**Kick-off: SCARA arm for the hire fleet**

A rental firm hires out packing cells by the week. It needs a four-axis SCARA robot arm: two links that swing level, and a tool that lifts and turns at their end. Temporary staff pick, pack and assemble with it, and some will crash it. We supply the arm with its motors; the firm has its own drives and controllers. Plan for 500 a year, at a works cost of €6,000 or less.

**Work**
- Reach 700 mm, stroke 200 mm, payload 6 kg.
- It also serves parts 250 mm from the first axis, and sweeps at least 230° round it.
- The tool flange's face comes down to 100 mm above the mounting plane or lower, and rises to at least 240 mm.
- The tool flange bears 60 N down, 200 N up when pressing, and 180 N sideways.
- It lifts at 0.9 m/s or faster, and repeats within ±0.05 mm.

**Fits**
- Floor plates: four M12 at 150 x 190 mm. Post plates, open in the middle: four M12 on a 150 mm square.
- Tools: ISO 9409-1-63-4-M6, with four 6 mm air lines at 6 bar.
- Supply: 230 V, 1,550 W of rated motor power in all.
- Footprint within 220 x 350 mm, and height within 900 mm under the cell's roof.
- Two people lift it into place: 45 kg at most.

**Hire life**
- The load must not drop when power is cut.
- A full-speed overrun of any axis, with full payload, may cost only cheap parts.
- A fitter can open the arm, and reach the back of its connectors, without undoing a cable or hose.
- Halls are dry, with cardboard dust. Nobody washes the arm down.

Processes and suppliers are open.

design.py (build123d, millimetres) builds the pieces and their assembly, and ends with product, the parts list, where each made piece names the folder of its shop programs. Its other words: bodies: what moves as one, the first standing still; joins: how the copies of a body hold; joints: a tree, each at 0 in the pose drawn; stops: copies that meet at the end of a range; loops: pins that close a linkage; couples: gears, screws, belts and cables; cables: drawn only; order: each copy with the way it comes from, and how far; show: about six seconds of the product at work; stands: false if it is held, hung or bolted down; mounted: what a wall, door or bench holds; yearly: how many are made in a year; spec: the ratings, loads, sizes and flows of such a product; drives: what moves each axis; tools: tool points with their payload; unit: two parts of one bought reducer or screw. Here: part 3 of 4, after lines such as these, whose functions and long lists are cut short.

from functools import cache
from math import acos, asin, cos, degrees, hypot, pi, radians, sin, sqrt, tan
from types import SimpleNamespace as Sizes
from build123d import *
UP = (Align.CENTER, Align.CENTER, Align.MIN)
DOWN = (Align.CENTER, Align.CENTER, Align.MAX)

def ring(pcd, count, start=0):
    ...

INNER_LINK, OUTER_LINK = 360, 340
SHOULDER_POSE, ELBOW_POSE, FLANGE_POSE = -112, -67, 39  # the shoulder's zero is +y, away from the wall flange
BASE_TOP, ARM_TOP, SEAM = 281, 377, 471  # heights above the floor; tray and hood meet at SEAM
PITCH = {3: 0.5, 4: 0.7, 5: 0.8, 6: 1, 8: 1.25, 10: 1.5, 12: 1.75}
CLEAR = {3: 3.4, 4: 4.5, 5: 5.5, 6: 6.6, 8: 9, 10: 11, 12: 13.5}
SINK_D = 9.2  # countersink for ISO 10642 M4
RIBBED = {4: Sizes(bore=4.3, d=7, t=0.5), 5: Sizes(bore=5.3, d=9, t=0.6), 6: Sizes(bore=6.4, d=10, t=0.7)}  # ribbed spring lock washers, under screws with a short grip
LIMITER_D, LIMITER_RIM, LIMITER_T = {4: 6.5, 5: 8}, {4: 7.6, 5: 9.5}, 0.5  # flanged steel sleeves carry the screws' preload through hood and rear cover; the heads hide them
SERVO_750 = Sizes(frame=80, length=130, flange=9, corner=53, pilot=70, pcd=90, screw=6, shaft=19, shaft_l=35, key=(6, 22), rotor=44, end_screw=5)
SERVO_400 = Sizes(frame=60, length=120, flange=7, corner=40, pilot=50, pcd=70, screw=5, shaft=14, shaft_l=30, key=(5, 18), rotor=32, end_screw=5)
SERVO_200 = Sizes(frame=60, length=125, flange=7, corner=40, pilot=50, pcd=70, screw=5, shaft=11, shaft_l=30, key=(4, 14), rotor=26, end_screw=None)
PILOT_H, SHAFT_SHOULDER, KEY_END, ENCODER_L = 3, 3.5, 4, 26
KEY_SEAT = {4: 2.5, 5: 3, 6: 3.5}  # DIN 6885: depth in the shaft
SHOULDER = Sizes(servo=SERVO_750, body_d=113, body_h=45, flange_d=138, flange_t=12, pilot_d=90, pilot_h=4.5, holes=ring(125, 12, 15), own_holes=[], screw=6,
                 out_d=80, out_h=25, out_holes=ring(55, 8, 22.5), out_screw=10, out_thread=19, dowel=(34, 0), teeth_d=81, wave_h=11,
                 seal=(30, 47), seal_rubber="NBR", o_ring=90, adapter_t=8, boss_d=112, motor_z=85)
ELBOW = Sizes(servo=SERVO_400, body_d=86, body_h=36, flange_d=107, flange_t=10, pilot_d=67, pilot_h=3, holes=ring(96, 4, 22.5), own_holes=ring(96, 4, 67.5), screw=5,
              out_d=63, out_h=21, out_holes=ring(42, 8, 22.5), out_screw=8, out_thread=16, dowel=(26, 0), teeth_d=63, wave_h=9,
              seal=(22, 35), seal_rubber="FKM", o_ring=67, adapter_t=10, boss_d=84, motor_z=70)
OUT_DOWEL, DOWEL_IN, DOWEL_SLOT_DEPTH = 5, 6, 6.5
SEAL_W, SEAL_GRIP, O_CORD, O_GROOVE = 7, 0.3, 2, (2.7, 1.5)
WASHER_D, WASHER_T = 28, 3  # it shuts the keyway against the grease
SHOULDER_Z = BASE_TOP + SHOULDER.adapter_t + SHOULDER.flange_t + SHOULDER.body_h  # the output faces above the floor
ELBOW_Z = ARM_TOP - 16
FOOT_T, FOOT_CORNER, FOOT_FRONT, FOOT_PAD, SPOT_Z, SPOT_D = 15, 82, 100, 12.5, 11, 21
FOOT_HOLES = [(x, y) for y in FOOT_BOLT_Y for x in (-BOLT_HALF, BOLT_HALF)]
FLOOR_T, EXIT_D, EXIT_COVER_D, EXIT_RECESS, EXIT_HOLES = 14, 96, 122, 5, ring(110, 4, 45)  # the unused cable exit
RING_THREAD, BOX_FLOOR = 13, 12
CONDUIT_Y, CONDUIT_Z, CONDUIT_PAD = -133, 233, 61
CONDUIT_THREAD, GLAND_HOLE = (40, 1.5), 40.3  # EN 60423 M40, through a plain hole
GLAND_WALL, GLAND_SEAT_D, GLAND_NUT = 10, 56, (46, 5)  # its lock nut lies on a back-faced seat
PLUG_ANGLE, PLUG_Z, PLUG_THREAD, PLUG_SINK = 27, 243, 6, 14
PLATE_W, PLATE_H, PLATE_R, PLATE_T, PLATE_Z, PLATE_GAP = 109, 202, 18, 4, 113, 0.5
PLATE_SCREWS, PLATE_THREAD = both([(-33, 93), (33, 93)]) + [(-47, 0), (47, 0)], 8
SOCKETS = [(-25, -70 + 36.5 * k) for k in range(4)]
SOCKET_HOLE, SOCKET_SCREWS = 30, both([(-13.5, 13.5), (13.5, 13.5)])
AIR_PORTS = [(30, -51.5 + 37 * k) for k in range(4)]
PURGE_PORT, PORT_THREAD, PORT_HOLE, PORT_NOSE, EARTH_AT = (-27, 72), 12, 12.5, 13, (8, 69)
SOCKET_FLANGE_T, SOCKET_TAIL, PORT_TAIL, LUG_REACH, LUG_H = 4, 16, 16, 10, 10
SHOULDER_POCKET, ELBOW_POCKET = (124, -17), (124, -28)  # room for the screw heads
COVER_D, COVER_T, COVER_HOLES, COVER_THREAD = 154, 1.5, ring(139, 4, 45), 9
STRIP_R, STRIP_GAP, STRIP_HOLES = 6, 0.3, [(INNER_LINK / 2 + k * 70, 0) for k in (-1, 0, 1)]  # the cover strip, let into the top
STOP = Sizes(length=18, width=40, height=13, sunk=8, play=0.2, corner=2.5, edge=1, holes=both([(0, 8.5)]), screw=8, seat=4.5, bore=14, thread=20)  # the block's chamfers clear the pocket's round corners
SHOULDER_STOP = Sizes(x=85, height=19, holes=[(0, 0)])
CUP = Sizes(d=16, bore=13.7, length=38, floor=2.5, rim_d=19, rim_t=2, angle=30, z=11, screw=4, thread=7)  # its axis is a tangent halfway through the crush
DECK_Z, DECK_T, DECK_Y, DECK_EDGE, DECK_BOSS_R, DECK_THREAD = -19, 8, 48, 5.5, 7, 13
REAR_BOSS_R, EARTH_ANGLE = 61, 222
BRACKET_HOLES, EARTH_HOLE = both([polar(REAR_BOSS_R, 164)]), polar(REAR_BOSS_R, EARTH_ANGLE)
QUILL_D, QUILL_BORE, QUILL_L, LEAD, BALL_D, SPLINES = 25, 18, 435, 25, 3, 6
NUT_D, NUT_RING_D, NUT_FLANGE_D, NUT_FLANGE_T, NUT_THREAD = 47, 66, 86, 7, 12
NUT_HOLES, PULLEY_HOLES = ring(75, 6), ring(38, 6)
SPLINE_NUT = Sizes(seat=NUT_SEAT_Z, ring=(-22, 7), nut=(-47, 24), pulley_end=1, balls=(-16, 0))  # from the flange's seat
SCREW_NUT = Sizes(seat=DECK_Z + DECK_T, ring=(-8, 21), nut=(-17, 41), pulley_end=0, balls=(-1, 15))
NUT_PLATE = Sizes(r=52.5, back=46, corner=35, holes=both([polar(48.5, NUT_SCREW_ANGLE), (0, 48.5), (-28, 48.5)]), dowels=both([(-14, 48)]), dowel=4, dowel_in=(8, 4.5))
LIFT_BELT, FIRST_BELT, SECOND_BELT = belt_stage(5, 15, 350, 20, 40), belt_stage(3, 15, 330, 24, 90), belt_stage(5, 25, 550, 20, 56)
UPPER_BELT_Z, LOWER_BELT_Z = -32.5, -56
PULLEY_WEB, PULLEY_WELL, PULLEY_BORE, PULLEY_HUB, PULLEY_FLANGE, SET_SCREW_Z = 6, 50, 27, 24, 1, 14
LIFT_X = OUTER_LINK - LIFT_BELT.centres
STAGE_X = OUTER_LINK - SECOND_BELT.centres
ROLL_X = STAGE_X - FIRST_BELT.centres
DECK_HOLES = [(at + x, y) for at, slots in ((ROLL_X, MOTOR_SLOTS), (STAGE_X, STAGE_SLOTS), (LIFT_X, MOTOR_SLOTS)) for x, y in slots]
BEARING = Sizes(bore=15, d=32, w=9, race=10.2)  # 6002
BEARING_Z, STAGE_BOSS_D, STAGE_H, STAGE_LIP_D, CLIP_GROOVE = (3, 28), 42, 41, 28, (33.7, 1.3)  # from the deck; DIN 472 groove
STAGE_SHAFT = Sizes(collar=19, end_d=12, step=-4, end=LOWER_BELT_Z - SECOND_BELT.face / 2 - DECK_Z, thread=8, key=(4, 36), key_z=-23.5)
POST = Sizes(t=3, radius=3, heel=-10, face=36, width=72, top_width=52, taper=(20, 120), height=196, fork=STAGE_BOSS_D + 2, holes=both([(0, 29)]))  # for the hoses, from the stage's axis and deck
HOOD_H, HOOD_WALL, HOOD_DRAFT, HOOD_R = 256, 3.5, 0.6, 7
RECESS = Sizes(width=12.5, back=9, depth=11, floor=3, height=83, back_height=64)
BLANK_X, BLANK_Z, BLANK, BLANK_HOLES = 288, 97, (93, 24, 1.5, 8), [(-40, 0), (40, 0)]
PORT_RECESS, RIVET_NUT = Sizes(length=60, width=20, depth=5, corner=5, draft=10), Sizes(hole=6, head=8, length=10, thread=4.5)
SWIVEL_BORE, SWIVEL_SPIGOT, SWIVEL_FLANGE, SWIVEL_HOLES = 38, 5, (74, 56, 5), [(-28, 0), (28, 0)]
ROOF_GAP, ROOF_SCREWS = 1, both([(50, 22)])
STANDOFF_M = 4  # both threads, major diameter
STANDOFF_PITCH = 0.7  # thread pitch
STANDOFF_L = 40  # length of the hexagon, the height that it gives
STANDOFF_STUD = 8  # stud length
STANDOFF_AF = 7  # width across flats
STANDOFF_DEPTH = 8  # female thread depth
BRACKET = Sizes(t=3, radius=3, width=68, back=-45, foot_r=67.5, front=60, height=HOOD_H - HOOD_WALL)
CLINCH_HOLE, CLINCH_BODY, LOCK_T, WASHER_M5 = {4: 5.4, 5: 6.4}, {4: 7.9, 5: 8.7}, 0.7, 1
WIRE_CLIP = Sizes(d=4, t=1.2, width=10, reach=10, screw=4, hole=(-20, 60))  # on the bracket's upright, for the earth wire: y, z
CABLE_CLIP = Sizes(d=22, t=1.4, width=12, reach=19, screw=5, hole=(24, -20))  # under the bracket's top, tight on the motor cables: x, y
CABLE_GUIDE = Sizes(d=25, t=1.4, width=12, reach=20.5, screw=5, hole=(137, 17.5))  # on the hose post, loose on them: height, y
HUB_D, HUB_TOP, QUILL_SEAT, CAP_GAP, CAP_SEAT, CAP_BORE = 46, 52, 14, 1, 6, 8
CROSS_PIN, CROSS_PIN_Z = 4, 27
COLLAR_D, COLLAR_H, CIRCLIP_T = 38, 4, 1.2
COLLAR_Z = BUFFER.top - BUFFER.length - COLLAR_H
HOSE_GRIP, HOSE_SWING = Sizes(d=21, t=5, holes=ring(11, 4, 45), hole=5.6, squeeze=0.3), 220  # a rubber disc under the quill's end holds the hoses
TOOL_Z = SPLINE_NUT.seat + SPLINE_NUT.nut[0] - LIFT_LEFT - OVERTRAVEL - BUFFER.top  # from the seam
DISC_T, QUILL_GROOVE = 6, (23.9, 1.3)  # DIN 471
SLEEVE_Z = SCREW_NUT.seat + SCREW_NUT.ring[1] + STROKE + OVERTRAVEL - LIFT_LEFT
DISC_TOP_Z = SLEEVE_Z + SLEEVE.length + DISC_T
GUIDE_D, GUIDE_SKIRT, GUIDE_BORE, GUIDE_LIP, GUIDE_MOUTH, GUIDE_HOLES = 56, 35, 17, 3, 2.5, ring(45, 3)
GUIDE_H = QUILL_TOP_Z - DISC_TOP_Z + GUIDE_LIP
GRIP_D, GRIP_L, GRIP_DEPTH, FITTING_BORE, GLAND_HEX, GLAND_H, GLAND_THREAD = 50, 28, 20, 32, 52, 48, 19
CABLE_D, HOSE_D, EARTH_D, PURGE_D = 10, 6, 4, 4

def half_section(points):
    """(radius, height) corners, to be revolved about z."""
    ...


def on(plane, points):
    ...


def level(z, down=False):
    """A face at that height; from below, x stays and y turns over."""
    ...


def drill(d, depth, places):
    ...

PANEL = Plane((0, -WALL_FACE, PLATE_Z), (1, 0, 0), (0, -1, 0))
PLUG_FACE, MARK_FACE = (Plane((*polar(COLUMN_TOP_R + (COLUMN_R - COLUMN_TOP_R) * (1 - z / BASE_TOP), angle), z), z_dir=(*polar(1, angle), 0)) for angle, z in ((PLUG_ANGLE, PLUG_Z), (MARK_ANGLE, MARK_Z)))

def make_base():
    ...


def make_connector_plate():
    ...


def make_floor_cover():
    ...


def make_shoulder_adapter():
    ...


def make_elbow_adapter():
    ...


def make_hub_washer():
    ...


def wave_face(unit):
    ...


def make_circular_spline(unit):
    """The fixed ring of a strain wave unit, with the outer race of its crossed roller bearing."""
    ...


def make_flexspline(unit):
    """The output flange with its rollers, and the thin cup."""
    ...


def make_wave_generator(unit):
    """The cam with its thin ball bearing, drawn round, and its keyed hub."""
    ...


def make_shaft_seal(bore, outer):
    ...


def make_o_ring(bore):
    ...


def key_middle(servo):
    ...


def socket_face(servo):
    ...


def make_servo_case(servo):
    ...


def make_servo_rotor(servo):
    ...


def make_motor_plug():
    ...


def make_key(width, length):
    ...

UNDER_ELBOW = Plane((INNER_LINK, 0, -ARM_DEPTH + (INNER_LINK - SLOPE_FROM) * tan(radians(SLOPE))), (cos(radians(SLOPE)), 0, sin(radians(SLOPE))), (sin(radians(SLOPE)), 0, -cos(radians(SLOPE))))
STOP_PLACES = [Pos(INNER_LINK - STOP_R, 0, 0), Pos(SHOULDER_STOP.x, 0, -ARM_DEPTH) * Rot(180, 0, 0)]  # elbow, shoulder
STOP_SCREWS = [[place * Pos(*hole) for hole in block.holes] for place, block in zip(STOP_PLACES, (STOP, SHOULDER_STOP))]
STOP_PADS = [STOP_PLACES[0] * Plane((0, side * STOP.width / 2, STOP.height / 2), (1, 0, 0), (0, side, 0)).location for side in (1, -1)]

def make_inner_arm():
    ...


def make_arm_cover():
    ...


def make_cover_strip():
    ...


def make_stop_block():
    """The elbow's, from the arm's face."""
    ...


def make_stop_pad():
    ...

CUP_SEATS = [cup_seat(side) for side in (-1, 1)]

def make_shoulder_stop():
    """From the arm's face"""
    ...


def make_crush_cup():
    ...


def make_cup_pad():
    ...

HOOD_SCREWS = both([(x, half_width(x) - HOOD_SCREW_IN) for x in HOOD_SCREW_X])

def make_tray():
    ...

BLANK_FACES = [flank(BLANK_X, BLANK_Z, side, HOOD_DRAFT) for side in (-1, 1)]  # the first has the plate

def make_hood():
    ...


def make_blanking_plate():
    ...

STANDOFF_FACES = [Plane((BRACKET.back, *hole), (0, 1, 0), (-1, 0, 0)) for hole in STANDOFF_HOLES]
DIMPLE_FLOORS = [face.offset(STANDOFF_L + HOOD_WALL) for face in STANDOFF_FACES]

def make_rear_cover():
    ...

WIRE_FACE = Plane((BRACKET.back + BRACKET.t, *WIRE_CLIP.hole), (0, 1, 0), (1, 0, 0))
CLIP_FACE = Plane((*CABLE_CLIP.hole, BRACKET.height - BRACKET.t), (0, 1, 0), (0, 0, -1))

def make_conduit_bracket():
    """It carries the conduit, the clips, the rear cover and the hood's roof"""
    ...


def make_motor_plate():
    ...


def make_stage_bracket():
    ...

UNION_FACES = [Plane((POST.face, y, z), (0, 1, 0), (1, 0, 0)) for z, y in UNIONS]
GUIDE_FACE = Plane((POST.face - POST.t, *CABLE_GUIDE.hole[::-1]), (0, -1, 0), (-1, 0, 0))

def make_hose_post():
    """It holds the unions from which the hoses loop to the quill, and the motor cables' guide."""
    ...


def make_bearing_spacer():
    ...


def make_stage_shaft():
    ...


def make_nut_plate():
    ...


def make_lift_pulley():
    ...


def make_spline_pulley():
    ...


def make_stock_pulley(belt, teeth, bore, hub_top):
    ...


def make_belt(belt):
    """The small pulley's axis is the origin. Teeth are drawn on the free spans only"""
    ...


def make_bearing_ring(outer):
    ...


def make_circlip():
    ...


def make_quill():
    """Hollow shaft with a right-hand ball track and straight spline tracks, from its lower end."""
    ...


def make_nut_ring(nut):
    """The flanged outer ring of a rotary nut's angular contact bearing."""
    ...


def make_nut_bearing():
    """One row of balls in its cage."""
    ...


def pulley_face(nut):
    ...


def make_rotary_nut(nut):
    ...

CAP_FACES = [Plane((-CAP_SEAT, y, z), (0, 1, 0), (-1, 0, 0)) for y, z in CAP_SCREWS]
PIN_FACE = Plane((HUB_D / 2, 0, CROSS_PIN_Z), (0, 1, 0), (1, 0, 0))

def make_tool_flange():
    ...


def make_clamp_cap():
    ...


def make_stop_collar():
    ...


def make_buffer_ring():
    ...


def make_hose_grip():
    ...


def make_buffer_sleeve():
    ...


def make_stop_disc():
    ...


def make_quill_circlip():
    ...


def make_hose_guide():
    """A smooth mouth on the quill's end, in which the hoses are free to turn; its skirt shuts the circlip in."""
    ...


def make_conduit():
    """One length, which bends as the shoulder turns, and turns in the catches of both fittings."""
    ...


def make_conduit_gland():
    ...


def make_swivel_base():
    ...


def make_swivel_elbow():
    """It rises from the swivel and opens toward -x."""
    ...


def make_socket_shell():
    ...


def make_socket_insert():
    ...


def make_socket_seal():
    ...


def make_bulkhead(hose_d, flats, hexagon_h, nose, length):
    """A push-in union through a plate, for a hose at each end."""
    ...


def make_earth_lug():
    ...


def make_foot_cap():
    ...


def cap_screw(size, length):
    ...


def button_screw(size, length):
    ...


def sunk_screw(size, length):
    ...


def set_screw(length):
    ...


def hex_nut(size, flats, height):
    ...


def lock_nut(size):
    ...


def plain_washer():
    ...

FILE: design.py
@cache
def ribbed_washer(size):
    """Pressed flat; its ribs are left undrawn"""
    w = RIBBED[size]
    with BuildPart() as washer:
        Cylinder(w.d / 2, w.t, align=UP)
        drill(w.bore, w.t, [(0, 0, w.t)])
    return washer.part


@cache
def limiter(size, length):
    """From the underside of its flange; its knurl is left undrawn"""
    with BuildPart() as sleeve:
        Cylinder(LIMITER_D[size] / 2, length, align=DOWN)
        Cylinder(LIMITER_RIM[size] / 2, LIMITER_T, align=UP)
        drill(CLEAR[size], length + LIMITER_T, [(0, 0, LIMITER_T)])
    return sleeve.part


@cache
def dowel(d, length):
    with BuildPart() as pin:
        Cylinder(d / 2, length, align=UP)
        chamfer(pin.edges().filter_by(GeomType.CIRCLE), d / 10)
    return pin.part


def make_spring_pin(d, length):
    with BuildPart() as pin:
        Cylinder(d / 2, length, align=DOWN)
        chamfer(pin.edges().filter_by(GeomType.CIRCLE), d / 10)
        drill(0.6 * d, length, [(0, 0)])
        Box(0.12 * d, d, length, align=(Align.CENTER, Align.MAX, Align.MAX), mode=Mode.SUBTRACT)
    return pin.part


@cache
def make_clinch_nut(size):
    bore, neck, body = size / 2, CLINCH_HOLE[size] / 2, CLINCH_BODY[size] / 2
    with BuildPart() as nut:
        revolve(half_section([(bore, -0.9), (neck, -0.9), (neck, 0), (body, 0), (body, 2), (bore, 2)]), Axis.Z)
    return nut.part


def make_clinch_stud(size, length):
    """From the sheet's far face."""
    with BuildPart() as stud:
        Cylinder(size / 2, length, align=UP)
        chamfer(stud.edges().sort_by(Axis.Z)[-1], 0.6)
    return stud.part


def make_standoff_standoff():
    up, down = (Align.CENTER, Align.CENTER, Align.MIN), (Align.CENTER, Align.CENTER, Align.MAX)
    with BuildPart() as standoff:
        Cylinder(0.59 * STANDOFF_AF, STANDOFF_L, align=up)
        chamfer(standoff.edges().filter_by(GeomType.CIRCLE), 0.08 * STANDOFF_AF)  # turned ends, which cut the hexagon's corners
        with BuildSketch():
            RegularPolygon(STANDOFF_AF / 2, 6, major_radius=False, rotation=30)
        extrude(amount=STANDOFF_L, mode=Mode.INTERSECT)
        with Locations((0, 0, STANDOFF_L)):
            Cylinder(STANDOFF_M / 2, STANDOFF_DEPTH, align=down, mode=Mode.SUBTRACT)  # female thread, at its major diameter
        Cylinder(STANDOFF_M / 2 - 0.65 * STANDOFF_PITCH, 1.5 * STANDOFF_PITCH, align=down)  # undercut
        with Locations((0, 0, -1.5 * STANDOFF_PITCH)):
            Cylinder(STANDOFF_M / 2, STANDOFF_STUD - 1.5 * STANDOFF_PITCH, align=down)  # stud
        chamfer(standoff.edges().group_by(Axis.Z)[0], 0.6 * STANDOFF_PITCH)
    return standoff.part


def make_rivet_nut():
    """The neck's fold behind the wall is left undrawn"""
    n = RIVET_NUT
    with BuildPart() as nut:
        revolve(half_section([(2.35, 0), (n.head / 2, 0), (n.hole / 2, (n.hole - n.head) / 2), (n.hole / 2, 0.4 - n.length), (n.hole / 2 - 0.4, -n.length),
                              (2, -n.length), (2, n.thread - n.length), (2.35, n.thread - n.length)]), Axis.Z)
    return nut.part


def make_lock_washer():
    with BuildPart() as washer:
        with BuildSketch():
            Circle(5.5)
            Circle(3.2, mode=Mode.SUBTRACT)
            with PolarLocations(5.5, 12):
                Rectangle(2.4, 0.9, mode=Mode.SUBTRACT)
        extrude(amount=LOCK_T)
    return washer.part


def make_p_clip(size):
    """From its screw; the cable runs along y, on the -x side."""
    bore, t = size.d / 2, size.t
    with BuildPart() as clip:
        with BuildSketch(Plane.XZ):
            with Locations((-size.reach, 0)):
                Rectangle(size.reach + size.width / 2, 2 * t, align=(Align.MIN, Align.MIN))
            with Locations((-size.reach, bore + t)):
                Circle(bore + t)
                Circle(bore, mode=Mode.SUBTRACT)
        extrude(amount=size.width / 2, both=True)
        fillet(clip.edges().filter_by(Axis.Z).group_by(Axis.X)[-1], 0.4 * size.width)
        drill(CLEAR[size.screw], 2 * t, [(0, 0, 2 * t)])
    return clip.part


# ================================================================ Where everything stands
FLIP = Rot(180, 0, 0)
ARM_TURN = Rot(0, 0, 90 + SHOULDER_POSE)
INNER = Pos(0, 0, ARM_TOP) * ARM_TURN
OUTER = INNER * Pos(INNER_LINK, 0, SEAM - ARM_TOP) * Rot(0, 0, ELBOW_POSE)
NOSE = OUTER * Pos(OUTER_LINK, 0, 0)
QUILL = NOSE * Rot(0, 0, FLANGE_POSE)
TOOL = QUILL * Pos(0, 0, TOOL_Z)
HOSE_TAIL = NOSE * Pos(0, 0, TOOL_Z) * Rot(0, 0, HOSE_SWING)
GUIDE = HOSE_TAIL * Pos(0, 0, DISC_TOP_Z - TOOL_Z)
COLLAR = TOOL * Pos(0, 0, COLLAR_Z)
STAGE = OUTER * Pos(STAGE_X, 0, DECK_Z)
HOSE_POST = STAGE * Pos(0, 0, DECK_T)
POST_FRONTS = [HOSE_POST * face.location for face in UNION_FACES]
SWIVEL = INNER * Pos(INNER_LINK, 0, SEAM + BRACKET.height - ARM_TOP)
SPLINE_SEAT, SCREW_SEAT = Pos(0, 0, SPLINE_NUT.seat), Pos(0, 0, SCREW_NUT.seat)


def drive_places(unit, fixed, output, socket_turn):
    motor = fixed * Pos(0, 0, unit.motor_z) * FLIP
    top = unit.body_h + unit.flange_t
    washer = fixed * Pos(0, 0, wave_face(unit)) * FLIP
    return Sizes(fixed=fixed, output=output, rotor=motor, case=motor * Rot(0, 0, socket_turn), adapter=fixed * Pos(0, 0, top), o_ring=fixed * Pos(0, 0, top + O_GROOVE[1] / 2),
                 seal=fixed * Pos(0, 0, unit.motor_z - SHAFT_SHOULDER - SEAL_W - 1), washer=washer, dowel=output * Pos(*unit.dowel, DOWEL_IN) * FLIP)


def small_drive_places(x):
    motor = OUTER * Pos(x, 0, DECK_Z + DECK_T) * FLIP
    pulley = OUTER * Pos(x, 0, UPPER_BELT_Z)
    return Sizes(plate=OUTER * Pos(x, 0, DECK_Z), rotor=motor, case=motor, pulley=pulley,
                 set_screw=pulley * Plane((-SERVO_200.shaft / 2 - 6, 0, SET_SCREW_Z), z_dir=(-1, 0, 0)).location)


J1 = drive_places(SHOULDER, Pos(0, 0, SHOULDER_Z) * FLIP, Pos(0, 0, SHOULDER_Z) * ARM_TURN * FLIP, 180)
J2 = drive_places(ELBOW, OUTER * Pos(0, 0, ELBOW_Z - SEAM), INNER * Pos(INNER_LINK, 0, ELBOW_Z - ARM_TOP), 0)
J3, J4 = small_drive_places(LIFT_X), small_drive_places(ROLL_X)
MOTORS = [(J1, SERVO_750), (J2, SERVO_400), (J3, SERVO_200), (J4, SERVO_200)]
PLUGS = [drive.case * socket_face(servo).location for drive, servo in MOTORS]
PANEL_BACK = [PANEL.location * Pos(*point, -PLATE_T) * FLIP for point in [*AIR_PORTS, PURGE_PORT, EARTH_AT]]
EARTH_POINTS = [PANEL_BACK[-1], OUTER * Pos(*EARTH_HOLE) * Rot(0, 0, EARTH_ANGLE - 180), Pos(0, CONDUIT_Y, BOX_FLOOR)]  # stud, tray, base

LUGS = [place * Pos(0, 0, LOCK_T) for place in EARTH_POINTS] + [EARTH_POINTS[0] * Pos(0, 0, LOCK_T + 1) * Rot(0, 0, 180)]
WIRE_AT, CLIP_AT, GUIDE_AT = OUTER * WIRE_FACE.location, OUTER * CLIP_FACE.location, HOSE_POST * GUIDE_FACE.location
CLIP_WASHERS = [CLIP_AT * Pos(0, 0, 2 * CABLE_CLIP.t), GUIDE_AT * Pos(0, 0, 2 * CABLE_GUIDE.t)]
STANDOFFS = [OUTER * face.location for face in STANDOFF_FACES]
CUPS = [INNER * STOP_PLACES[1] * face.location for face in CUP_SEATS]
COVERS = [INNER, INNER * UNDER_ELBOW.location]
FLOOR_COVER = Pos(0, 0, EXIT_RECESS) * FLIP
BLANKS = [OUTER * face.location for face in BLANK_FACES]
MOTOR_HUB = DECK_Z + DECK_T - SHAFT_SHOULDER - UPPER_BELT_Z


def spots(place, points, z=0):
    return [place * Pos(*point, z) for point in points]


def motor_screws(drive, servo):
    return spots(drive.case * FLIP, ring(servo.pcd, 4, 45), servo.flange)


def key_place(drive, servo):
    return drive.rotor * Pos(servo.shaft / 2 - KEY_SEAT[servo.key[0]], 0, key_middle(servo))


if __name__ == "__main__":
    servo_case, servo_rotor, plug = make_servo_case(SERVO_200), make_servo_rotor(SERVO_200), make_motor_plug()
    shell, insert, socket_seal, air_port = make_socket_shell(), make_socket_insert(), make_socket_seal(), make_bulkhead(HOSE_D, 15, 5, 11.5, PORT_NOSE)
    cover, hub_washer, motor_plate, stop_pad, cup, cup_pad = make_arm_cover(), make_hub_washer(), make_motor_plate(), make_stop_pad(), make_crush_cup(), make_cup_pad()
    small_key, outer_ring, inner_ring, rivet_nut, lug = make_key(*SERVO_200.key), make_bearing_ring(True), make_bearing_ring(False), make_rivet_nut(), make_earth_lug()
    nut_bearing, lock_washer, clinch_nut, standoff, quill_circlip = make_nut_bearing(), make_lock_washer(), make_clinch_nut(5), make_standoff_standoff(), make_quill_circlip()
    shaft_ends = [J1.washer, J2.washer, STAGE * Pos(0, 0, STAGE_SHAFT.end - PULLEY_FLANGE) * FLIP]
    assembly = Compound(children=[
        Pos(0, 0, 0) * make_base(),  # Base-1
        Pos(*FOOT_HOLES[0], SPOT_Z) * make_foot_cap(),  # Foot cap-1
        PLUG_FACE.offset(1.12 * PLUG_THREAD - PLUG_SINK / 2).location * sunk_screw(PLUG_THREAD, 10),  # Inspection plug-1
        FLOOR_COVER * make_floor_cover(),  # Floor cover-1
        *[place * button_screw(4, 8) for place in spots(FLOOR_COVER, EXIT_HOLES, COVER_T)],  # Floor cover screw
        PANEL.location * make_connector_plate(),  # Connector plate-1
        *[place * sunk_screw(4, 10) for place in spots(PANEL.location, PLATE_SCREWS, 1.12 * 4 - SINK_D / 2)],  # Connector plate screw
        *[place * shell for place in spots(PANEL.location, SOCKETS)],  # Motor socket
        *[place * insert for place in spots(PANEL.location, SOCKETS)],  # Motor socket insert
        *[place * socket_seal for place in spots(PANEL.location, SOCKETS)],  # Motor socket seal
        *[place * cap_screw(3, 8) for socket in spots(PANEL.location, SOCKETS) for place in spots(socket, SOCKET_SCREWS)],  # Socket screw
        *[place * air_port for place in spots(PANEL.location, AIR_PORTS)],  # Air fitting
        PANEL.location * Pos(*PURGE_PORT) * make_bulkhead(PURGE_D, 15, 4, 16, 17),  # Purge fitting-1
        *[place * hex_nut(PORT_THREAD, 18, 6) for place in PANEL_BACK[:-1]],  # Fitting nut
        LUGS[3] * Pos(0, 0, 1) * cap_screw(6, 25),  # Earth stud-1
        *[PANEL.location * Pos(*EARTH_AT, k * 5.2) * hex_nut(6, 10, 5.2) for k in range(2)],  # Earth nut
        *[place * lock_washer for place in EARTH_POINTS],  # Earth washer
        *[place * lug for place in LUGS],  # Earth lug
        *[place * Pos(0, 0, 1) * cap_screw(6, 12) for place in LUGS[1:3]],  # Earth screw
        J1.case * make_servo_case(SERVO_750),  # Shoulder motor-1
        J1.rotor * make_servo_rotor(SERVO_750),  # Shoulder motor rotor-1
        key_place(J1, SERVO_750) * make_key(*SERVO_750.key),  # Shoulder key-1
        *[place * cap_screw(6, 20) for place in motor_screws(J1, SERVO_750)],  # Shoulder motor screw
        J1.adapter * make_shoulder_adapter(),  # Shoulder adapter-1
        J1.seal * make_shaft_seal(*SHOULDER.seal),  # Shoulder shaft seal-1
        J1.o_ring * make_o_ring(SHOULDER.o_ring),  # Shoulder O-ring-1
        J1.fixed * make_circular_spline(SHOULDER),  # Shoulder circular spline-1
        J1.output * make_flexspline(SHOULDER),  # Shoulder flexspline-1
        J1.fixed * make_wave_generator(SHOULDER),  # Shoulder wave generator-1
        *[place * cap_screw(6, 30) for place in spots(J1.fixed * FLIP, SHOULDER.holes, -SHOULDER.body_h)],  # Shoulder ring screw
        INNER * make_inner_arm(),  # Inner arm-1
        *[place * cap_screw(10, 30) for place in spots(INNER, SHOULDER.out_holes, SHOULDER_POCKET[1])],  # Shoulder output screw
        *[place * cap_screw(8, 25) for place in spots(INNER * Pos(INNER_LINK, 0, ELBOW_POCKET[1]) * FLIP, ELBOW.out_holes)],  # Elbow output screw
        *[drive.dowel * dowel(OUT_DOWEL, 2 * DOWEL_IN) for drive in (J1, J2)],  # Output dowel
        *[place * cover for place in COVERS],  # Arm cover
        *[place * ribbed_washer(4) for face in COVERS for place in spots(face, COVER_HOLES, COVER_T)],  # Arm cover lock washer
        *[place * button_screw(4, 8) for face in COVERS for place in spots(face, COVER_HOLES, COVER_T + RIBBED[4].t)],  # Arm cover screw
        INNER * STOP_PLACES[0] * make_stop_block(),  # Stop block-1
        *[INNER * place * stop_pad for place in STOP_PADS],  # Stop pad
        *[INNER * place * Pos(0, 0, STOP.seat) * cap_screw(STOP.screw, 30) for place in STOP_SCREWS[0]],  # Stop screw
        INNER * STOP_PLACES[1] * make_shoulder_stop(),  # Shoulder stop-1
        INNER * STOP_SCREWS[1][0] * Pos(0, 0, SHOULDER_STOP.height) * cap_screw(STOP.screw, 45),  # Shoulder stop screw-1
        *[place * cup for place in CUPS],  # Crush cup
        *[place * Pos(0, 0, CUP.length) * cup_pad for place in CUPS],  # Cup pad
        *[place * Pos(0, 0, CUP.floor) * button_screw(CUP.screw, 8) for place in CUPS],  # Cup screw
        INNER * Pos(0, 0, -COVER_T) * make_cover_strip(),  # Cover strip-1
        *[place * button_screw(4, 8) for place in spots(INNER, STRIP_HOLES)],  # Cover strip screw
        OUTER * make_tray(),  # Tray-1
        J2.case * make_servo_case(SERVO_400),  # Elbow motor-1
        J2.rotor * make_servo_rotor(SERVO_400),  # Elbow motor rotor-1
        key_place(J2, SERVO_400) * make_key(*SERVO_400.key),  # Elbow key-1
        J2.adapter * make_elbow_adapter(),  # Elbow adapter-1
        J2.seal * make_shaft_seal(*ELBOW.seal),  # Elbow shaft seal-1
        J2.o_ring * make_o_ring(ELBOW.o_ring),  # Elbow O-ring-1
        J2.fixed * make_circular_spline(ELBOW),  # Elbow circular spline-1
        J2.output * make_flexspline(ELBOW),  # Elbow flexspline-1
        J2.fixed * make_wave_generator(ELBOW),  # Elbow wave generator-1
        *[place * cap_screw(5, 30) for place in spots(J2.adapter, ELBOW.holes, ELBOW.adapter_t)],  # Elbow ring screw
        *[place * cap_screw(5, 20) for place in spots(J2.adapter, ELBOW.own_holes)],  # Elbow reducer screw
        *[place * hub_washer for place in shaft_ends],  # Hub washer
        *[place * Pos(0, 0, WASHER_T) * ribbed_washer(5) for place in shaft_ends],  # Hub lock washer
        *[place * Pos(0, 0, WASHER_T + RIBBED[5].t) * cap_screw(5, 10) for place in shaft_ends],  # Hub screw
        *[drive.case * servo_case for drive in (J3, J4)],  # Quill motor
        *[drive.rotor * servo_rotor for drive in (J3, J4)],  # Quill motor rotor
        *[place * cap_screw(5, 14) for drive, servo in MOTORS[1:] for place in motor_screws(drive, servo)],  # Motor screw
        *[place * plug for place in PLUGS],  # Motor plug
        *[drive.plate * motor_plate for drive in (J3, J4)],  # Motor plate
        *[key_place(drive, SERVO_200) * small_key for drive in (J3, J4)],  # Pulley key
        STAGE * Pos(STAGE_SHAFT.end_d / 2 - KEY_SEAT[STAGE_SHAFT.key[0]], 0, STAGE_SHAFT.key_z) * make_key(*STAGE_SHAFT.key),  # Stage key-1
        J3.pulley * make_stock_pulley(LIFT_BELT, LIFT_BELT.small, SERVO_200.shaft, MOTOR_HUB),  # Lift motor pulley-1
        J4.pulley * make_stock_pulley(FIRST_BELT, FIRST_BELT.small, SERVO_200.shaft, MOTOR_HUB),  # Roll motor pulley-1
        *[drive.set_screw * set_screw(6) for drive in (J3, J4)],  # Pulley set screw
        STAGE * make_stage_bracket(),  # Stage bracket-1
        STAGE * make_stage_shaft(),  # Stage shaft-1
        *[STAGE * Pos(0, 0, z) * outer_ring for z in BEARING_Z],  # Stage bearing outer ring
        *[STAGE * Pos(0, 0, z) * inner_ring for z in BEARING_Z],  # Stage bearing inner ring
        STAGE * Pos(0, 0, BEARING_Z[0] + BEARING.w) * make_bearing_spacer(),  # Stage spacer-1
        STAGE * Pos(0, 0, BEARING_Z[1] + BEARING.w + 0.05) * make_circlip(),  # Stage circlip-1
        STAGE * Pos(0, 0, UPPER_BELT_Z - DECK_Z) * make_stock_pulley(FIRST_BELT, FIRST_BELT.large, STAGE_SHAFT.end_d, STAGE_SHAFT.step + DECK_Z - UPPER_BELT_Z),  # Large stage pulley-1
        STAGE * Pos(0, 0, LOWER_BELT_Z - DECK_Z) * make_stock_pulley(SECOND_BELT, SECOND_BELT.small, STAGE_SHAFT.end_d, UPPER_BELT_Z - LOWER_BELT_Z - FIRST_BELT.face / 2),  # Small stage pulley-1
        *[place * plain_washer() for place in spots(OUTER, DECK_HOLES, DECK_Z + DECK_T)],  # Deck washer
        *[place * cap_screw(5, 20) for place in spots(OUTER, DECK_HOLES, DECK_Z + DECK_T + WASHER_M5)],  # Deck screw
        J3.pulley * make_belt(LIFT_BELT),  # Lift belt-1
        J4.pulley * make_belt(FIRST_BELT),  # First roll belt-1
        STAGE * Pos(0, 0, LOWER_BELT_Z - DECK_Z) * make_belt(SECOND_BELT),  # Second roll belt-1
        NOSE * SPLINE_SEAT * make_nut_ring(SPLINE_NUT),  # Spline nut ring-1
        QUILL * SPLINE_SEAT * make_rotary_nut(SPLINE_NUT),  # Spline nut-1
        QUILL * Pos(0, 0, LOWER_BELT_Z) * FLIP * make_spline_pulley(),  # Spline pulley-1
        NOSE * Pos(0, 0, DECK_Z) * make_nut_plate(),  # Nut plate-1
        *[place * dowel(NUT_PLATE.dowel, 12) for place in spots(NOSE, NUT_PLATE.dowels, DECK_Z - NUT_PLATE.dowel_in[0])],  # Nut plate dowel
        *[place * cap_screw(4, 16) for place in spots(NOSE, NUT_PLATE.holes, DECK_Z + DECK_T)],  # Nut plate screw
        NOSE * SCREW_SEAT * make_nut_ring(SCREW_NUT),  # Ball screw nut ring-1
        NOSE * SCREW_SEAT * make_rotary_nut(SCREW_NUT),  # Ball screw nut-1
        *[NOSE * Pos(0, 0, nut.seat + z) * nut_bearing for nut in (SPLINE_NUT, SCREW_NUT) for z in nut.balls],  # Nut bearing
        NOSE * Pos(0, 0, UPPER_BELT_Z) * make_lift_pulley(),  # Lift pulley-1
        *[place * cap_screw(5, 14) for nut in (SPLINE_SEAT, SCREW_SEAT) for place in spots(NOSE * nut, NUT_HOLES, NUT_FLANGE_T)],  # Nut flange screw
        *[place * cap_screw(6, 16) for frame, nut in ((QUILL * SPLINE_SEAT, SPLINE_NUT), (NOSE * SCREW_SEAT, SCREW_NUT)) for place in spots(frame * pulley_face(nut).location, PULLEY_HOLES, PULLEY_WEB)],  # Pulley screw
        TOOL * Pos(0, 0, QUILL_SEAT) * make_quill(),  # Quill-1
        TOOL * make_tool_flange(),  # Tool flange-1
        TOOL * make_clamp_cap(),  # Clamp cap-1
        *[TOOL * face.location * cap_screw(4, 16) for face in CAP_FACES],  # Clamp screw
        TOOL * PIN_FACE.location * make_spring_pin(CROSS_PIN, (HUB_D - QUILL_BORE) // 2),  # Cross pin-1
        COLLAR * make_stop_collar(),  # Stop collar-1
        COLLAR * Pos(0, 0, COLLAR_H) * make_buffer_ring(),  # Buffer ring-1
        HOSE_TAIL * Pos(0, 0, QUILL_SEAT - HOSE_GRIP.t) * make_hose_grip(),  # Hose grip-1
        QUILL * Pos(0, 0, SLEEVE_Z) * make_buffer_sleeve(),  # Buffer sleeve-1
        GUIDE * Pos(0, 0, -DISC_T) * make_stop_disc(),  # Stop disc-1
        *[place * quill_circlip for place in (GUIDE, COLLAR * Pos(0, 0, -CIRCLIP_T))],  # Quill circlip
        GUIDE * make_hose_guide(),  # Hose guide-1
        *[place * button_screw(4, 12) for place in spots(GUIDE, GUIDE_HOLES, GUIDE_H)],  # Guide screw
        HOSE_POST * make_hose_post(),  # Hose post-1
        *[place * ribbed_washer(5) for place in spots(HOSE_POST, POST.holes, POST.t)],  # Post lock washer
        *[place * cap_screw(5, 12) for place in spots(HOSE_POST, POST.holes, POST.t + RIBBED[5].t)],  # Post screw
        *[place * air_port for place in POST_FRONTS],  # Air fitting
        *[place * Pos(0, 0, -POST.t) * FLIP * hex_nut(PORT_THREAD, 18, 6) for place in POST_FRONTS],  # Fitting nut
        OUTER * make_conduit_bracket(),  # Conduit bracket-1
        *[place * ribbed_washer(6) for place in spots(OUTER, BRACKET_HOLES, BRACKET.t)],  # Bracket lock washer
        *[place * cap_screw(6, 14) for place in spots(OUTER, BRACKET_HOLES, BRACKET.t + RIBBED[6].t)],  # Bracket screw
        *[place * FLIP * clinch_nut for place in spots(OUTER, SWIVEL_HOLES + ROOF_SCREWS, BRACKET.height - BRACKET.t)],  # Clinch nut
        WIRE_AT * make_p_clip(WIRE_CLIP),  # Wire clip-1
        WIRE_AT * Pos(0, 0, -BRACKET.t) * FLIP * button_screw(WIRE_CLIP.screw, 12),  # Clip screw-1
        WIRE_AT * Pos(0, 0, 2 * WIRE_CLIP.t) * lock_nut(WIRE_CLIP.screw),  # Clip nut-1
        CLIP_AT * make_p_clip(CABLE_CLIP),  # Cable clip-1
        CLIP_AT * Pos(0, 0, -BRACKET.t) * make_clinch_stud(CABLE_CLIP.screw, 15),  # Clip stud-1
        GUIDE_AT * make_p_clip(CABLE_GUIDE),  # Cable guide-1
        GUIDE_AT * Pos(0, 0, -POST.t) * FLIP * button_screw(CABLE_GUIDE.screw, 16),  # Cable guide screw-1
        *[place * plain_washer() for place in CLIP_WASHERS],  # Clip washer
        *[place * Pos(0, 0, WASHER_M5) * lock_nut(CABLE_CLIP.screw) for place in CLIP_WASHERS],  # Cable nut
        *[place * standoff for place in STANDOFFS],  # Standoff
        *[place * Pos(0, 0, -BRACKET.t) * FLIP * make_clinch_nut(STANDOFF_M) for place in STANDOFFS],  # Standoff nut
        OUTER * make_rear_cover(),  # Rear cover-1
        *[OUTER * face.location * limiter(4, HOOD_WALL) for face in DIMPLE_FLOORS],  # Rear cover sleeve
        *[OUTER * face.offset(LIMITER_T).location * button_screw(4, 10) for face in DIMPLE_FLOORS],  # Rear cover screw
        OUTER * make_hood(),  # Hood-1
        *[place * limiter(4, RECESS.floor) for place in spots(OUTER, HOOD_SCREWS, RECESS.floor)],  # Hood sleeve
        *[place * limiter(5, HOOD_WALL) for place in spots(OUTER, ROOF_SCREWS, HOOD_H)],  # Roof sleeve
        *[place * button_screw(4, 10) for place in spots(OUTER, HOOD_SCREWS, RECESS.floor + LIMITER_T)],  # Hood screw
        *[place * button_screw(5, 10) for place in spots(OUTER, ROOF_SCREWS, HOOD_H + LIMITER_T)],  # Roof screw
        *[place * rivet_nut for face in BLANKS for place in spots(face, BLANK_HOLES)],  # Blanking nut
        BLANKS[0] * make_blanking_plate(),  # Blanking plate-1
        *[place * button_screw(4, 12) for face, plate in zip(BLANKS, (BLANK[2], 0)) for place in spots(face, BLANK_HOLES, plate)],  # Blanking screw
        Pos(0, CONDUIT_Y, CONDUIT_Z) * make_conduit_gland(),  # Conduit gland-1
        Pos(0, CONDUIT_Y, CONDUIT_Z - GLAND_WALL) * FLIP * hex_nut(CONDUIT_THREAD[0], *GLAND_NUT),  # Gland nut-1
        Pos(0, 0, 0) * make_conduit(),  # Conduit-1
        OUTER * Pos(0, 0, BRACKET.height) * make_swivel_base(),  # Swivel base-1
        SWIVEL * make_swivel_elbow(),  # Swivel elbow-1
        *[place * cap_screw(5, 12) for place in spots(OUTER, SWIVEL_HOLES, BRACKET.height + SWIVEL_FLANGE[2])],  # Swivel screw
    ])


# ================================================================ Product
def copies(name, last, first=1):
    return [f"{name}-{k}" for k in range(first, last + 1)]


def ones(*names):
    return [f"{name}-1" for name in names]


def spot(place, *point):
    return [round(v, 2) for v in (place * Pos(*point)).position]


def way(place, *direction):
    return [round(v, 4) for v in (place * Pos(*direction)).position - place.position]


def threads(size, places, depth, male=False, pitch=None):
    return [{"male": male, "d": size, "pitch": pitch or PITCH[size], "from": spot(place, 0, 0, 0), "to": spot(place, 0, 0, -depth)} for place in places]


def made(folder, material, finish, **more):
    return {"folder": folder, "material": material, "finish": finish, **more}


def bought(name, material, finish, grams, **more):
    return {"bought": name, "material": material, "finish": finish, "grams": grams, **more}


def servo_pieces(name, servo, label, grams):
    end = {"threads": threads(servo.end_screw, [Pos(0, 0, servo.shaft_l)], 12)} if servo.end_screw else {}
    return {name: bought(label, "aluminium", "black paint", round(grams * 0.75)), f"{name} rotor": bought(label, "steel", "bright steel", round(grams * 0.25), **end)}


def reducer_pieces(joint, unit, label, grams):
    output = threads(unit.out_screw, on(level(0, down=True), unit.out_holes), unit.out_thread)
    return {f"{joint} circular spline": bought(label, "alloy steel", "grey steel", grams[0]), f"{joint} flexspline": bought(label, "alloy steel", "bright steel", grams[1], threads=output),
            f"{joint} wave generator": bought(label, "bearing steel", "bright steel", grams[2]),
            f"{joint} shaft seal": bought(f"rotary shaft seal {unit.seal[0]} x {unit.seal[1]} x {SEAL_W}, type A, {unit.seal_rubber.lower()}", f"rubber {unit.seal_rubber}", "black rubber", unit.seal[1] // 3),
            f"{joint} O-ring": {"bought": f"ORING {unit.o_ring}x{O_CORD}"},
            f"{joint} key": key_piece(*unit.servo.key)}


def key_piece(width, length):
    return bought(f"parallel key DIN 6885 A {width} x {width} x {length}", "steel C45", "bright steel", round(width * width * length * 0.0075, 1))


def ribbed_piece(size):
    w = RIBBED[size]
    return bought(f"ribbed spring lock washer M{size}, {w.bore} x {w.d} x {w.t}, stainless", "stainless spring steel 301", "stainless steel", round((w.d**2 - w.bore**2) * w.t * 0.0062, 2))


def limiter_piece(size, length):
    sizes = f"M{size}, {CLEAR[size]} x {LIMITER_D[size]} x {length}, flange {LIMITER_RIM[size]} x {LIMITER_T}"
    return bought(f"knurled compression limiter sleeve {sizes}, steel", "zinc steel", "zinc steel", round(limiter(size, length).volume * 0.0079, 2))


def belt_piece(belt):
    return bought(f"timing belt {belt.form} {belt.pitch}M, {belt.width} wide, endless, {belt.length} long", "rubber", "black rubber", round(belt.length * belt.pitch * belt.width / 1500), flexible=True)


def pulley_piece(belt, teeth, bore, grams):
    hub = {"threads": threads(4, [Plane((-PULLEY_HUB / 2, 0, SET_SCREW_Z), z_dir=(-1, 0, 0)).location], (PULLEY_HUB - bore) / 2)} if bore == SERVO_200.shaft else {}
    return bought(f"timing pulley {belt.form} {belt.pitch}M, {teeth} teeth, {belt.width} mm belt, bore {bore}, keyway", "aluminium 6061", "aluminium", grams, **hub)


WROUGHT, CASTING, SHEET = "aluminium 6061-T6", "aluminium A356", "aluminium 5052-H32"  # the castings are heat-treated to T6 before they are machined, a step left to the foundry
PALE, BLACK = "#c9cacc paint", "black anodised"
BALL_SCREW = f"ball screw spline {QUILL_D} x {LEAD}, hollow, {QUILL_L} long, with pin hole, two circlip grooves, rotary screw nut and ball-retaining rotary spline nut"
SOCKET = "M23 hybrid servo socket, 9 keyed pins, 630 V 14 A, rear flange"
SWIVEL_FITTING = "swivel elbow conduit fitting NW 36, flanged"
PORT = threads(PORT_THREAD, [Pos(0, 0, 0)], PORT_TAIL, male=True, pitch=1)
# Every screw that has no lock nut or lock washer and runs in metal is set with medium thread locker.
STANDARD = {"Inspection plug": "ISO10642 M6x10", "Floor cover screw": "ISO7380 M4x8", "Connector plate screw": "ISO10642 M4x10", "Socket screw": "ISO4762 M3x8", "Fitting nut": "ISO4035 M12x1",
            "Earth stud": "ISO4762 M6x25", "Earth nut": "ISO4032 M6", "Shoulder motor screw": "ISO4762 M6x20", "Shoulder ring screw": "ISO4762 M6x30", "Shoulder output screw": "ISO4762 M10x30",
            "Elbow output screw": "ISO4762 M8x25", "Output dowel": "ISO2338 5x12", "Arm cover screw": "ISO7380 M4x8", "Stop screw": "ISO4762 M8x30", "Elbow ring screw": "ISO4762 M5x30",
            "Shoulder stop screw": "ISO4762 M8x45", "Cup screw": "ISO7380 M4x8", "Clip stud": "STUD M5x15", "Cable guide screw": "ISO7380 M5x16", "Clip washer": "ISO7089 M5", "Cable nut": "ISO7040 M5",
            "Elbow reducer screw": "ISO4762 M5x20", "Earth screw": "ISO4762 M6x12", "Roof screw": "ISO7380 M5x10", "Cover strip screw": "ISO7380 M4x8", "Post screw": "ISO4762 M5x12",
            "Hub screw": "ISO4762 M5x10", "Motor screw": "ISO4762 M5x14", "Pulley set screw": "ISO4026 M4x6", "Stage bearing outer ring": "BEARING 6002", "Stage bearing inner ring": "BEARING 6002",
            "Deck washer": "ISO7089 M5", "Deck screw": "ISO4762 M5x20", "Nut plate dowel": "ISO2338 4x12", "Nut plate screw": "ISO4762 M4x16", "Nut flange screw": "ISO4762 M5x14",
            "Pulley screw": "ISO4762 M6x16", "Clamp screw": "ISO4762 M4x16", "Rear cover screw": "ISO7380 M4x10", "Guide screw": "ISO7380 M4x12", "Bracket screw": "ISO4762 M6x14",
            "Clinch nut": "CLINCH M5", "Clip screw": "ISO7380 M4x12", "Clip nut": "ISO10511 M4", "Standoff nut": "CLINCH M4", "Hood screw": "ISO7380 M4x10", "Blanking screw": "ISO7380 M4x12", "Swivel screw": "ISO4762 M5x12"}
BRIGHT = ("Inspection plug", "Floor cover screw", "Connector plate screw", "Socket screw", "Earth stud", "Earth nut", "Earth screw", "Arm cover screw", "Cover strip screw", "Blanking screw",
          "Hood screw", "Rear cover screw")

PIECES = {
    "Base": made("base", CASTING, PALE),
    "Connector plate": made("connector_plate", SHEET, "aluminium"),
    "Floor cover": made("floor_cover", SHEET, "aluminium"),
    "Shoulder adapter": made("shoulder_adapter", WROUGHT, "aluminium"),
    "Elbow adapter": made("elbow_adapter", WROUGHT, "aluminium"),
    "Hub washer": made("hub_washer", "stainless steel 304", "stainless steel"),
    "Inner arm": made("inner_arm", WROUGHT, BLACK),
    "Arm cover": made("arm_cover", SHEET, "aluminium"),
    "Cover strip": made("cover_strip", SHEET, "aluminium"),
    "Stop block": made("stop_block", "steel C45", "blackened steel"),
    "Stop pad": made("stop_pad", "rubber NBR", "black rubber"),
    "Shoulder stop": made("shoulder_stop", "steel C45", "blackened steel"),
    "Crush cup": made("crush_cup", "aluminium 6063-T6", BLACK),
    "Cup pad": made("cup_pad", "rubber NBR", "black rubber"),
    "Tray": made("tray", CASTING, PALE),
    "Motor plate": made("motor_plate", WROUGHT, "aluminium"),
    "Stage bracket": made("stage_bracket", WROUGHT, "aluminium"),
    "Stage shaft": made("stage_shaft", "steel C45", "blackened steel"),
    "Stage spacer": made("stage_spacer", WROUGHT, "aluminium"),
    "Nut plate": made("nut_plate", WROUGHT, "aluminium"),
    "Spline pulley": made("spline_pulley", WROUGHT, "grey anodised"),
    "Lift pulley": made("lift_pulley", WROUGHT, "grey anodised"),
    "Tool flange": made("tool_flange", WROUGHT, BLACK),
    "Clamp cap": made("clamp_cap", WROUGHT, BLACK),
    "Stop collar": made("stop_collar", "steel C45", "blackened steel"),
    "Buffer ring": made("buffer_ring", "rubber NBR", "black rubber"),
    "Hose grip": made("hose_grip", "rubber NBR", "black rubber"),
    "Buffer sleeve": made("buffer_sleeve", "rubber NBR", "black rubber"),
    "Stop disc": made("stop_disc", WROUGHT, "aluminium"),
    "Hose guide": made("hose_guide", "acetal (POM)", "white plastic"),
    "Hose post": made("hose_post", SHEET, "aluminium"),
    "Conduit bracket": made("conduit_bracket", "mild steel S235", "#2e2e30 paint"),
    "Hood": made("hood", "PA6", "#2e2e30 plastic"),
    "Rear cover": made("rear_cover", "PA6", "#2e2e30 plastic"),
    "Blanking plate": made("blanking_plate", SHEET, BLACK),
    **servo_pieces("Shoulder motor", SERVO_750, "AC servo motor 750 W 230 V, 2.4 N m, 80 frame, multiturn absolute encoder, PTC thermal protector", 2500),
    **servo_pieces("Elbow motor", SERVO_400, "AC servo motor 400 W 230 V, 1.27 N m, 60 frame, multiturn absolute encoder, PTC thermal protector", 1300),
    **servo_pieces("Quill motor", SERVO_200, "AC servo motor 200 W 230 V, 0.64 N m, 60 frame, 24 V brake, multiturn absolute encoder, PTC thermal protector", 1300),
    **reducer_pieces("Shoulder", SHOULDER, "strain wave reducer unit 32, 50 to 1, 76 N m, with crossed roller bearing", (1950, 950, 300)),
    **reducer_pieces("Elbow", ELBOW, "strain wave reducer unit 25, 50 to 1, 39 N m, with crossed roller bearing", (880, 470, 150)),
    "Quill": bought(BALL_SCREW, "bearing steel", "bright steel", 740),
    "Spline nut ring": bought(BALL_SCREW, "bearing steel", "bright steel", 430),
    "Spline nut": bought(BALL_SCREW, "bearing steel", "bright steel", 620, threads=threads(6, on(pulley_face(SPLINE_NUT), PULLEY_HOLES), NUT_THREAD)),
    "Ball screw nut ring": bought(BALL_SCREW, "bearing steel", "bright steel", 430),
    "Ball screw nut": bought(BALL_SCREW, "bearing steel", "bright steel", 510, threads=threads(6, on(pulley_face(SCREW_NUT), PULLEY_HOLES), NUT_THREAD)),
    "Nut bearing": bought(BALL_SCREW, "bearing steel", "bright steel", 14),
    "Quill circlip": bought("shaft circlip DIN 471 25 x 1.2, groove 23.9 x 1.3", "spring steel", "blackened steel", 1.8, flexible=True),
    "Cross pin": bought("slotted spring pin ISO 8752 4 x 14, heavy duty, 11.24 kN in double shear", "spring steel", "oiled spring steel", 0.8),
    "Pulley key": key_piece(*SERVO_200.key),
    "Stage key": key_piece(*STAGE_SHAFT.key),
    "Lift motor pulley": pulley_piece(LIFT_BELT, LIFT_BELT.small, SERVO_200.shaft, 38),
    "Roll motor pulley": pulley_piece(FIRST_BELT, FIRST_BELT.small, SERVO_200.shaft, 22),

    "Large stage pulley": pulley_piece(FIRST_BELT, FIRST_BELT.large, STAGE_SHAFT.end_d, 250),
    "Small stage pulley": pulley_piece(SECOND_BELT, SECOND_BELT.small, STAGE_SHAFT.end_d, 46),
    "Lift belt": belt_piece(LIFT_BELT),
    "First roll belt": belt_piece(FIRST_BELT),
    "Second roll belt": belt_piece(SECOND_BELT),
    "Stage circlip": bought("internal circlip DIN 472 32 x 1.2", "spring steel", "blackened steel", 2, flexible=True),
    "Motor socket": bought(SOCKET, "brass", "nickel", 55, threads=threads(3, on(level(-PLATE_T), SOCKET_SCREWS), SOCKET_FLANGE_T)),
    "Motor socket insert": bought(SOCKET, "PA6-GF30 V0", "#7a1020 plastic", 15),
    "Motor socket seal": bought(SOCKET, "rubber FKM", "black rubber", 1),
    "Motor plug": bought("keyed hybrid servo plug, 630 V 14 A, latching", "PA6-GF30 V0", "black plastic", 12),
    "Air fitting": bought("push-in bulkhead union M12 x 1, 6 mm tube, 10 bar", "brass", "nickel", 20, threads=PORT),
    "Purge fitting": bought("push-in bulkhead throttle M12 x 1, 4 mm tube, 10 bar", "brass", "black plastic", 24, threads=PORT),
    "Earth lug": bought("angled ring terminal M6, 4 mm2", "copper", "tin", 2),
    "Earth washer": bought("serrated lock washer DIN 6798 A 6.4", "spring steel", "zinc steel", 0.3),
    "Arm cover lock washer": ribbed_piece(4),
    "Hub lock washer": ribbed_piece(5),
    "Post lock washer": ribbed_piece(5),
    "Bracket lock washer": ribbed_piece(6),
    "Hood sleeve": limiter_piece(4, RECESS.floor),
    "Roof sleeve": limiter_piece(5, HOOD_WALL),
    "Rear cover sleeve": limiter_piece(4, HOOD_WALL),
    "Wire clip": bought("nylon P-clip 4 mm, 10 wide, M4, black", "PA6", "black plastic", 0.55, flexible=True),
    "Cable clip": bought("nylon P-clip 22 mm, 12 wide, M5, black", "PA6", "black plastic", 2.05, flexible=True),
    "Cable guide": bought("nylon P-clip 25 mm, 12 wide, M5, black", "PA6", "black plastic", 2.26, flexible=True),
    "Standoff": bought("male-female hexagon standoff M4 x 40 + 8, 7 across flats, brass", "brass", "brass", 14.43,
                       threads=threads(STANDOFF_M, [Pos(0, 0, -1.5 * STANDOFF_PITCH)], STANDOFF_STUD - 1.5 * STANDOFF_PITCH, male=True) + threads(STANDOFF_M, [Pos(0, 0, STANDOFF_L)], STANDOFF_DEPTH)),
    "Blanking nut": bought("blind rivet nut M4, countersunk head, sheet 3-4.5, steel", "zinc steel", "zinc steel", 1.2, threads=threads(4, [Pos(0, 0, RIVET_NUT.thread - RIVET_NUT.length)], RIVET_NUT.thread)),
    "Foot cap": bought("ribbed hole plug 13.5", "TPE", "black plastic", 2),
    # The gland's multi-hole rubber insert, which grips the bundle, is left undrawn
    "Conduit gland": bought("straight conduit fitting NW 36 with strain relief, M40 x 1.5, long thread", "PA6", "black plastic", 62, threads=threads(CONDUIT_THREAD[0], [Pos(0, 0, 0)], GLAND_THREAD, male=True, pitch=CONDUIT_THREAD[1])),
    "Gland nut": bought("hex lock nut M40x1.5, 46 across flats, 5 high", "brass", "nickel", 26.5, threads=threads(CONDUIT_THREAD[0], [Pos(0, 0, GLAND_NUT[1])], GLAND_NUT[1], pitch=CONDUIT_THREAD[1])),
    "Conduit": bought("corrugated conduit NW 36, PA12, highly flexible", "PA12", "black plastic", 115, flexible=True),
    "Swivel base": bought(SWIVEL_FITTING, "PA6", "black plastic", 14),
    "Swivel elbow": bought(SWIVEL_FITTING, "PA6", "black plastic", 80),
    **{name: {"bought": size} | ({"finish": "stainless steel"} if name in BRIGHT else {}) for name, size in STANDARD.items()},
}

BODIES = {
    "base": [],
    "inner arm": [*ones("Inner arm", "Shoulder flexspline", "Elbow flexspline"), *copies("Shoulder output screw", 8), *copies("Elbow output screw", 8), *copies("Output dowel", 2),
                  *copies("Arm cover", 2), *copies("Arm cover screw", 8), *ones("Stop block", "Shoulder stop", "Shoulder stop screw", "Cover strip"), *copies("Stop pad", 2), *copies("Stop screw", 2),
                  *copies("Crush cup", 2), *copies("Cup pad", 2), *copies("Cup screw", 2), *copies("Cover strip screw", 3), *copies("Arm cover lock washer", 8)],
    "outer arm": [*ones("Tray", "Elbow motor", "Elbow adapter", "Elbow shaft seal", "Elbow O-ring", "Elbow circular spline", "Stage bracket", "Stage spacer", "Stage circlip", "Lift belt", "First roll belt",
                        "Second roll belt", "Spline nut ring", "Nut plate", "Ball screw nut ring", "Conduit bracket", "Wire clip", "Hood", "Swivel base", "Earth screw", "Hose post", "Blanking plate"), "Earth lug-2", "Earth washer-2",
                  *ones("Clip screw", "Clip nut", "Cable clip", "Clip stud", "Cable guide", "Cable guide screw", "Rear cover"), *copies("Clip washer", 2), *copies("Cable nut", 2),
                  *copies("Standoff", 4), *copies("Standoff nut", 4), *copies("Rear cover screw", 4), *copies("Roof screw", 2), *copies("Elbow reducer screw", 4),
                  *copies("Elbow ring screw", 4), *copies("Quill motor", 2), *copies("Motor screw", 12), *copies("Motor plug", 4, 2), *copies("Motor plate", 2), *copies("Stage bearing outer ring", 2), *copies("Nut bearing", 4),
                  *copies("Deck washer", 12), *copies("Deck screw", 12), *copies("Nut plate dowel", 2), *copies("Nut plate screw", 6), *copies("Nut flange screw", 12), *copies("Bracket screw", 2),
                  *copies("Hood screw", 6), *copies("Post screw", 2), *copies("Air fitting", 8, 5), *copies("Fitting nut", 9, 6),
                  *copies("Post lock washer", 2), *copies("Bracket lock washer", 2), *copies("Hood sleeve", 6), *copies("Roof sleeve", 2), *copies("Rear cover sleeve", 4),
                  *copies("Blanking screw", 4), *copies("Blanking nut", 4), *copies("Clinch nut", 4), *copies("Swivel screw", 2)],
    "spline nut": [*ones("Spline nut", "Spline pulley"), *copies("Pulley screw", 6)],
    "quill": [*ones("Quill", "Tool flange", "Clamp cap", "Cross pin", "Stop collar", "Buffer ring", "Hose grip", "Buffer sleeve", "Stop disc", "Hose guide"),
              *copies("Quill circlip", 2), *copies("Clamp screw", 4), *copies("Guide screw", 3)],
    "screw nut": [*ones("Ball screw nut", "Lift pulley"), *copies("Pulley screw", 12, 7)],
    "shoulder rotor": ones("Shoulder motor rotor", "Shoulder key", "Shoulder wave generator", "Hub washer", "Hub lock washer", "Hub screw"),
    "elbow rotor": [*ones("Elbow motor rotor", "Elbow key", "Elbow wave generator"), "Hub washer-2", "Hub lock washer-2", "Hub screw-2"],
    "lift rotor": ones("Quill motor rotor", "Pulley key", "Lift motor pulley", "Pulley set screw"),
    "roll rotor": ["Quill motor rotor-2", "Pulley key-2", "Roll motor pulley-1", "Pulley set screw-2"],
    "stage": [*ones("Stage shaft", "Large stage pulley", "Small stage pulley", "Stage key"), *copies("Stage bearing inner ring", 2), "Hub washer-3", "Hub lock washer-3", "Hub screw-3"],
    "swivel": ["Swivel elbow-1"],
}

ABOVE, BELOW, WORLD = [0, 0, 1], [0, 0, -1], Pos(0, 0, 0)


def hinge(name, on_body, moves, place, **more):
    return {"name": name, "type": "hinge", "on": on_body, "moves": moves, "at": spot(place, 0, 0, 0), "axis": ABOVE, **more}


def put(names, side=ABOVE, travel=60):
    return {"put": [names] if isinstance(names, str) else names, "from": side, "travel": travel}


def group(name, first, *steps):
    return {"group": name, "steps": [{"put": first}, *steps]}


def wave_drive(joint, drive, k, screws, *more):
    """Motor, adapter and wave generator, built on the bench."""
    back, front = way(drive.rotor, 0, 0, -1), way(drive.rotor, 0, 0, 1)
    return [group(f"{joint} motor", ones(f"{joint} motor", f"{joint} motor rotor"), put(f"{joint} key-1", way(drive.rotor, 1, 0, 0), 20), *more),
            group(f"{joint} drive", [f"{joint} adapter-1"], put(f"{joint} shaft seal-1", back, 20), put(f"@{joint} motor", back), put(screws, back, 150),
                  put(f"{joint} wave generator-1", front), put(f"Hub washer-{k}", front, 20), put(f"Hub lock washer-{k}", front, 20), put(f"Hub screw-{k}", front, 30))]


def doweled_reducer(joint, drive, k):
    """The dowel is pressed in on the bench, with an anvil inside the empty cup."""
    return group(f"{joint} reducer", ones(f"{joint} flexspline", f"{joint} circular spline"), put(f"Output dowel-{k}", way(drive.dowel, 0, 0, 1), 20))


def into_channels(name):
    """Sideways into each of the hood's screw channels, then down."""
    return [{"put": [f"{name}-{k + 1}"], "path": [[0, 0, 14], way(OUTER, 0, 30 if y > 0 else -30, 0)]} for k, (_, y) in enumerate(HOOD_SCREWS)]


def belt_drive(name, k, pulley):
    return group(name, [f"Quill motor-{k}", f"Quill motor rotor-{k}"], put(f"Pulley key-{k}", way(OUTER, 1, 0, 0), 20), put(pulley, BELOW, 40), put(f"Pulley set screw-{k}", way(OUTER, -1, 0, 0), 20),
                 put(f"Motor plate-{k}", BELOW), put(copies("Motor screw", 4 * k + 4, 4 * k + 1), ABOVE, 150))


OUTWARD, INWARD, SLOPED = [0, -1, 0], [0, 1, 0], way(COVERS[1], 0, 0, 1)
AHEAD, BEHIND = way(OUTER, 1, 0, 0), way(OUTER, -1, 0, 0)
ORDER = [
    {"put": ["Base-1"]},
    put("Earth washer-3", ABOVE, BASE_TOP), put("Earth lug-3", ABOVE, BASE_TOP), put("Earth screw-2", ABOVE, BASE_TOP),
    *wave_drive("Shoulder", J1, 1, copies("Shoulder motor screw", 4), put("Motor plug-1", BELOW, 40)),
    doweled_reducer("Shoulder", J1, 1),
    put("@Shoulder drive", ABOVE, 220), put("Shoulder O-ring-1"), put("@Shoulder reducer"), put(copies("Shoulder ring screw", 12), ABOVE, 80),
    group("inner arm", ["Inner arm-1"], put("Stop block-1"), put(copies("Stop screw", 2)), put("Shoulder stop-1", BELOW), put("Shoulder stop screw-1", BELOW),
          *[put(f"{name}-{k + 1}", way(place, 0, 0, 1), 50) for k, place in enumerate(CUPS) for name in ("Crush cup", "Cup screw", "Cup pad")],
          *[put(f"Stop pad-{k + 1}", way(INNER * place, 0, 0, 1), 20) for k, place in enumerate(STOP_PADS)], put("Cover strip-1"), put(copies("Cover strip screw", 3))),
    put("@inner arm", ABOVE, 100), put(copies("Shoulder output screw", 8)),
    *wave_drive("Elbow", J2, 2, copies("Motor screw", 4)), doweled_reducer("Elbow", J2, 2),
    group("outer arm", ["Tray-1"], put("@Elbow reducer", ABOVE, 130), put(copies("Elbow reducer screw", 4), ABOVE, 100),
          put("Elbow O-ring-1", ABOVE, 80), put("@Elbow drive", ABOVE, 100), put(copies("Elbow ring screw", 4), ABOVE, 200)),
    put("@outer arm"), put(copies("Elbow output screw", 8), BELOW, 90),
    put("Arm cover-1"), put(copies("Arm cover lock washer", 4)), put(copies("Arm cover screw", 4)),
    put("Arm cover-2", SLOPED), put(copies("Arm cover lock washer", 8, 5), SLOPED), put(copies("Arm cover screw", 8, 5), SLOPED),
    put([*ones("Spline nut ring", "Spline nut"), *copies("Nut bearing", 2)], ABOVE, 140), put(copies("Nut flange screw", 6), ABOVE, 110),
    # The second roll belt is bent in past the nut plate's bosses and spread out under them; only then does its pulley come down inside it. Each small pulley is set down into a slack loop
    {"put": ["Second roll belt-1"], "in_place": "threaded"}, put("Spline pulley-1", ABOVE, 80), put(copies("Pulley screw", 6), ABOVE, 80),
    group("stage shaft", ["Stage shaft-1"], put(ones("Stage bearing inner ring", "Stage bearing outer ring"), BELOW, 70), put("Stage spacer-1"), put(["Stage bearing inner ring-2", "Stage bearing outer ring-2"])),
    group("stage", ["Stage bracket-1"], put("@stage shaft", ABOVE, 100), put("Stage circlip-1", ABOVE, 20), put("Stage key-1", AHEAD, 30),
          put("Large stage pulley-1", BELOW), put("First roll belt-1", BELOW), put("Small stage pulley-1", BELOW), put("Hub washer-3", BELOW, 20), put("Hub lock washer-3", BELOW, 20), put("Hub screw-3", BELOW, 30)),
    put("@stage", ABOVE, 90),
    belt_drive("roll drive", 2, "Roll motor pulley-1"), put("@roll drive"),
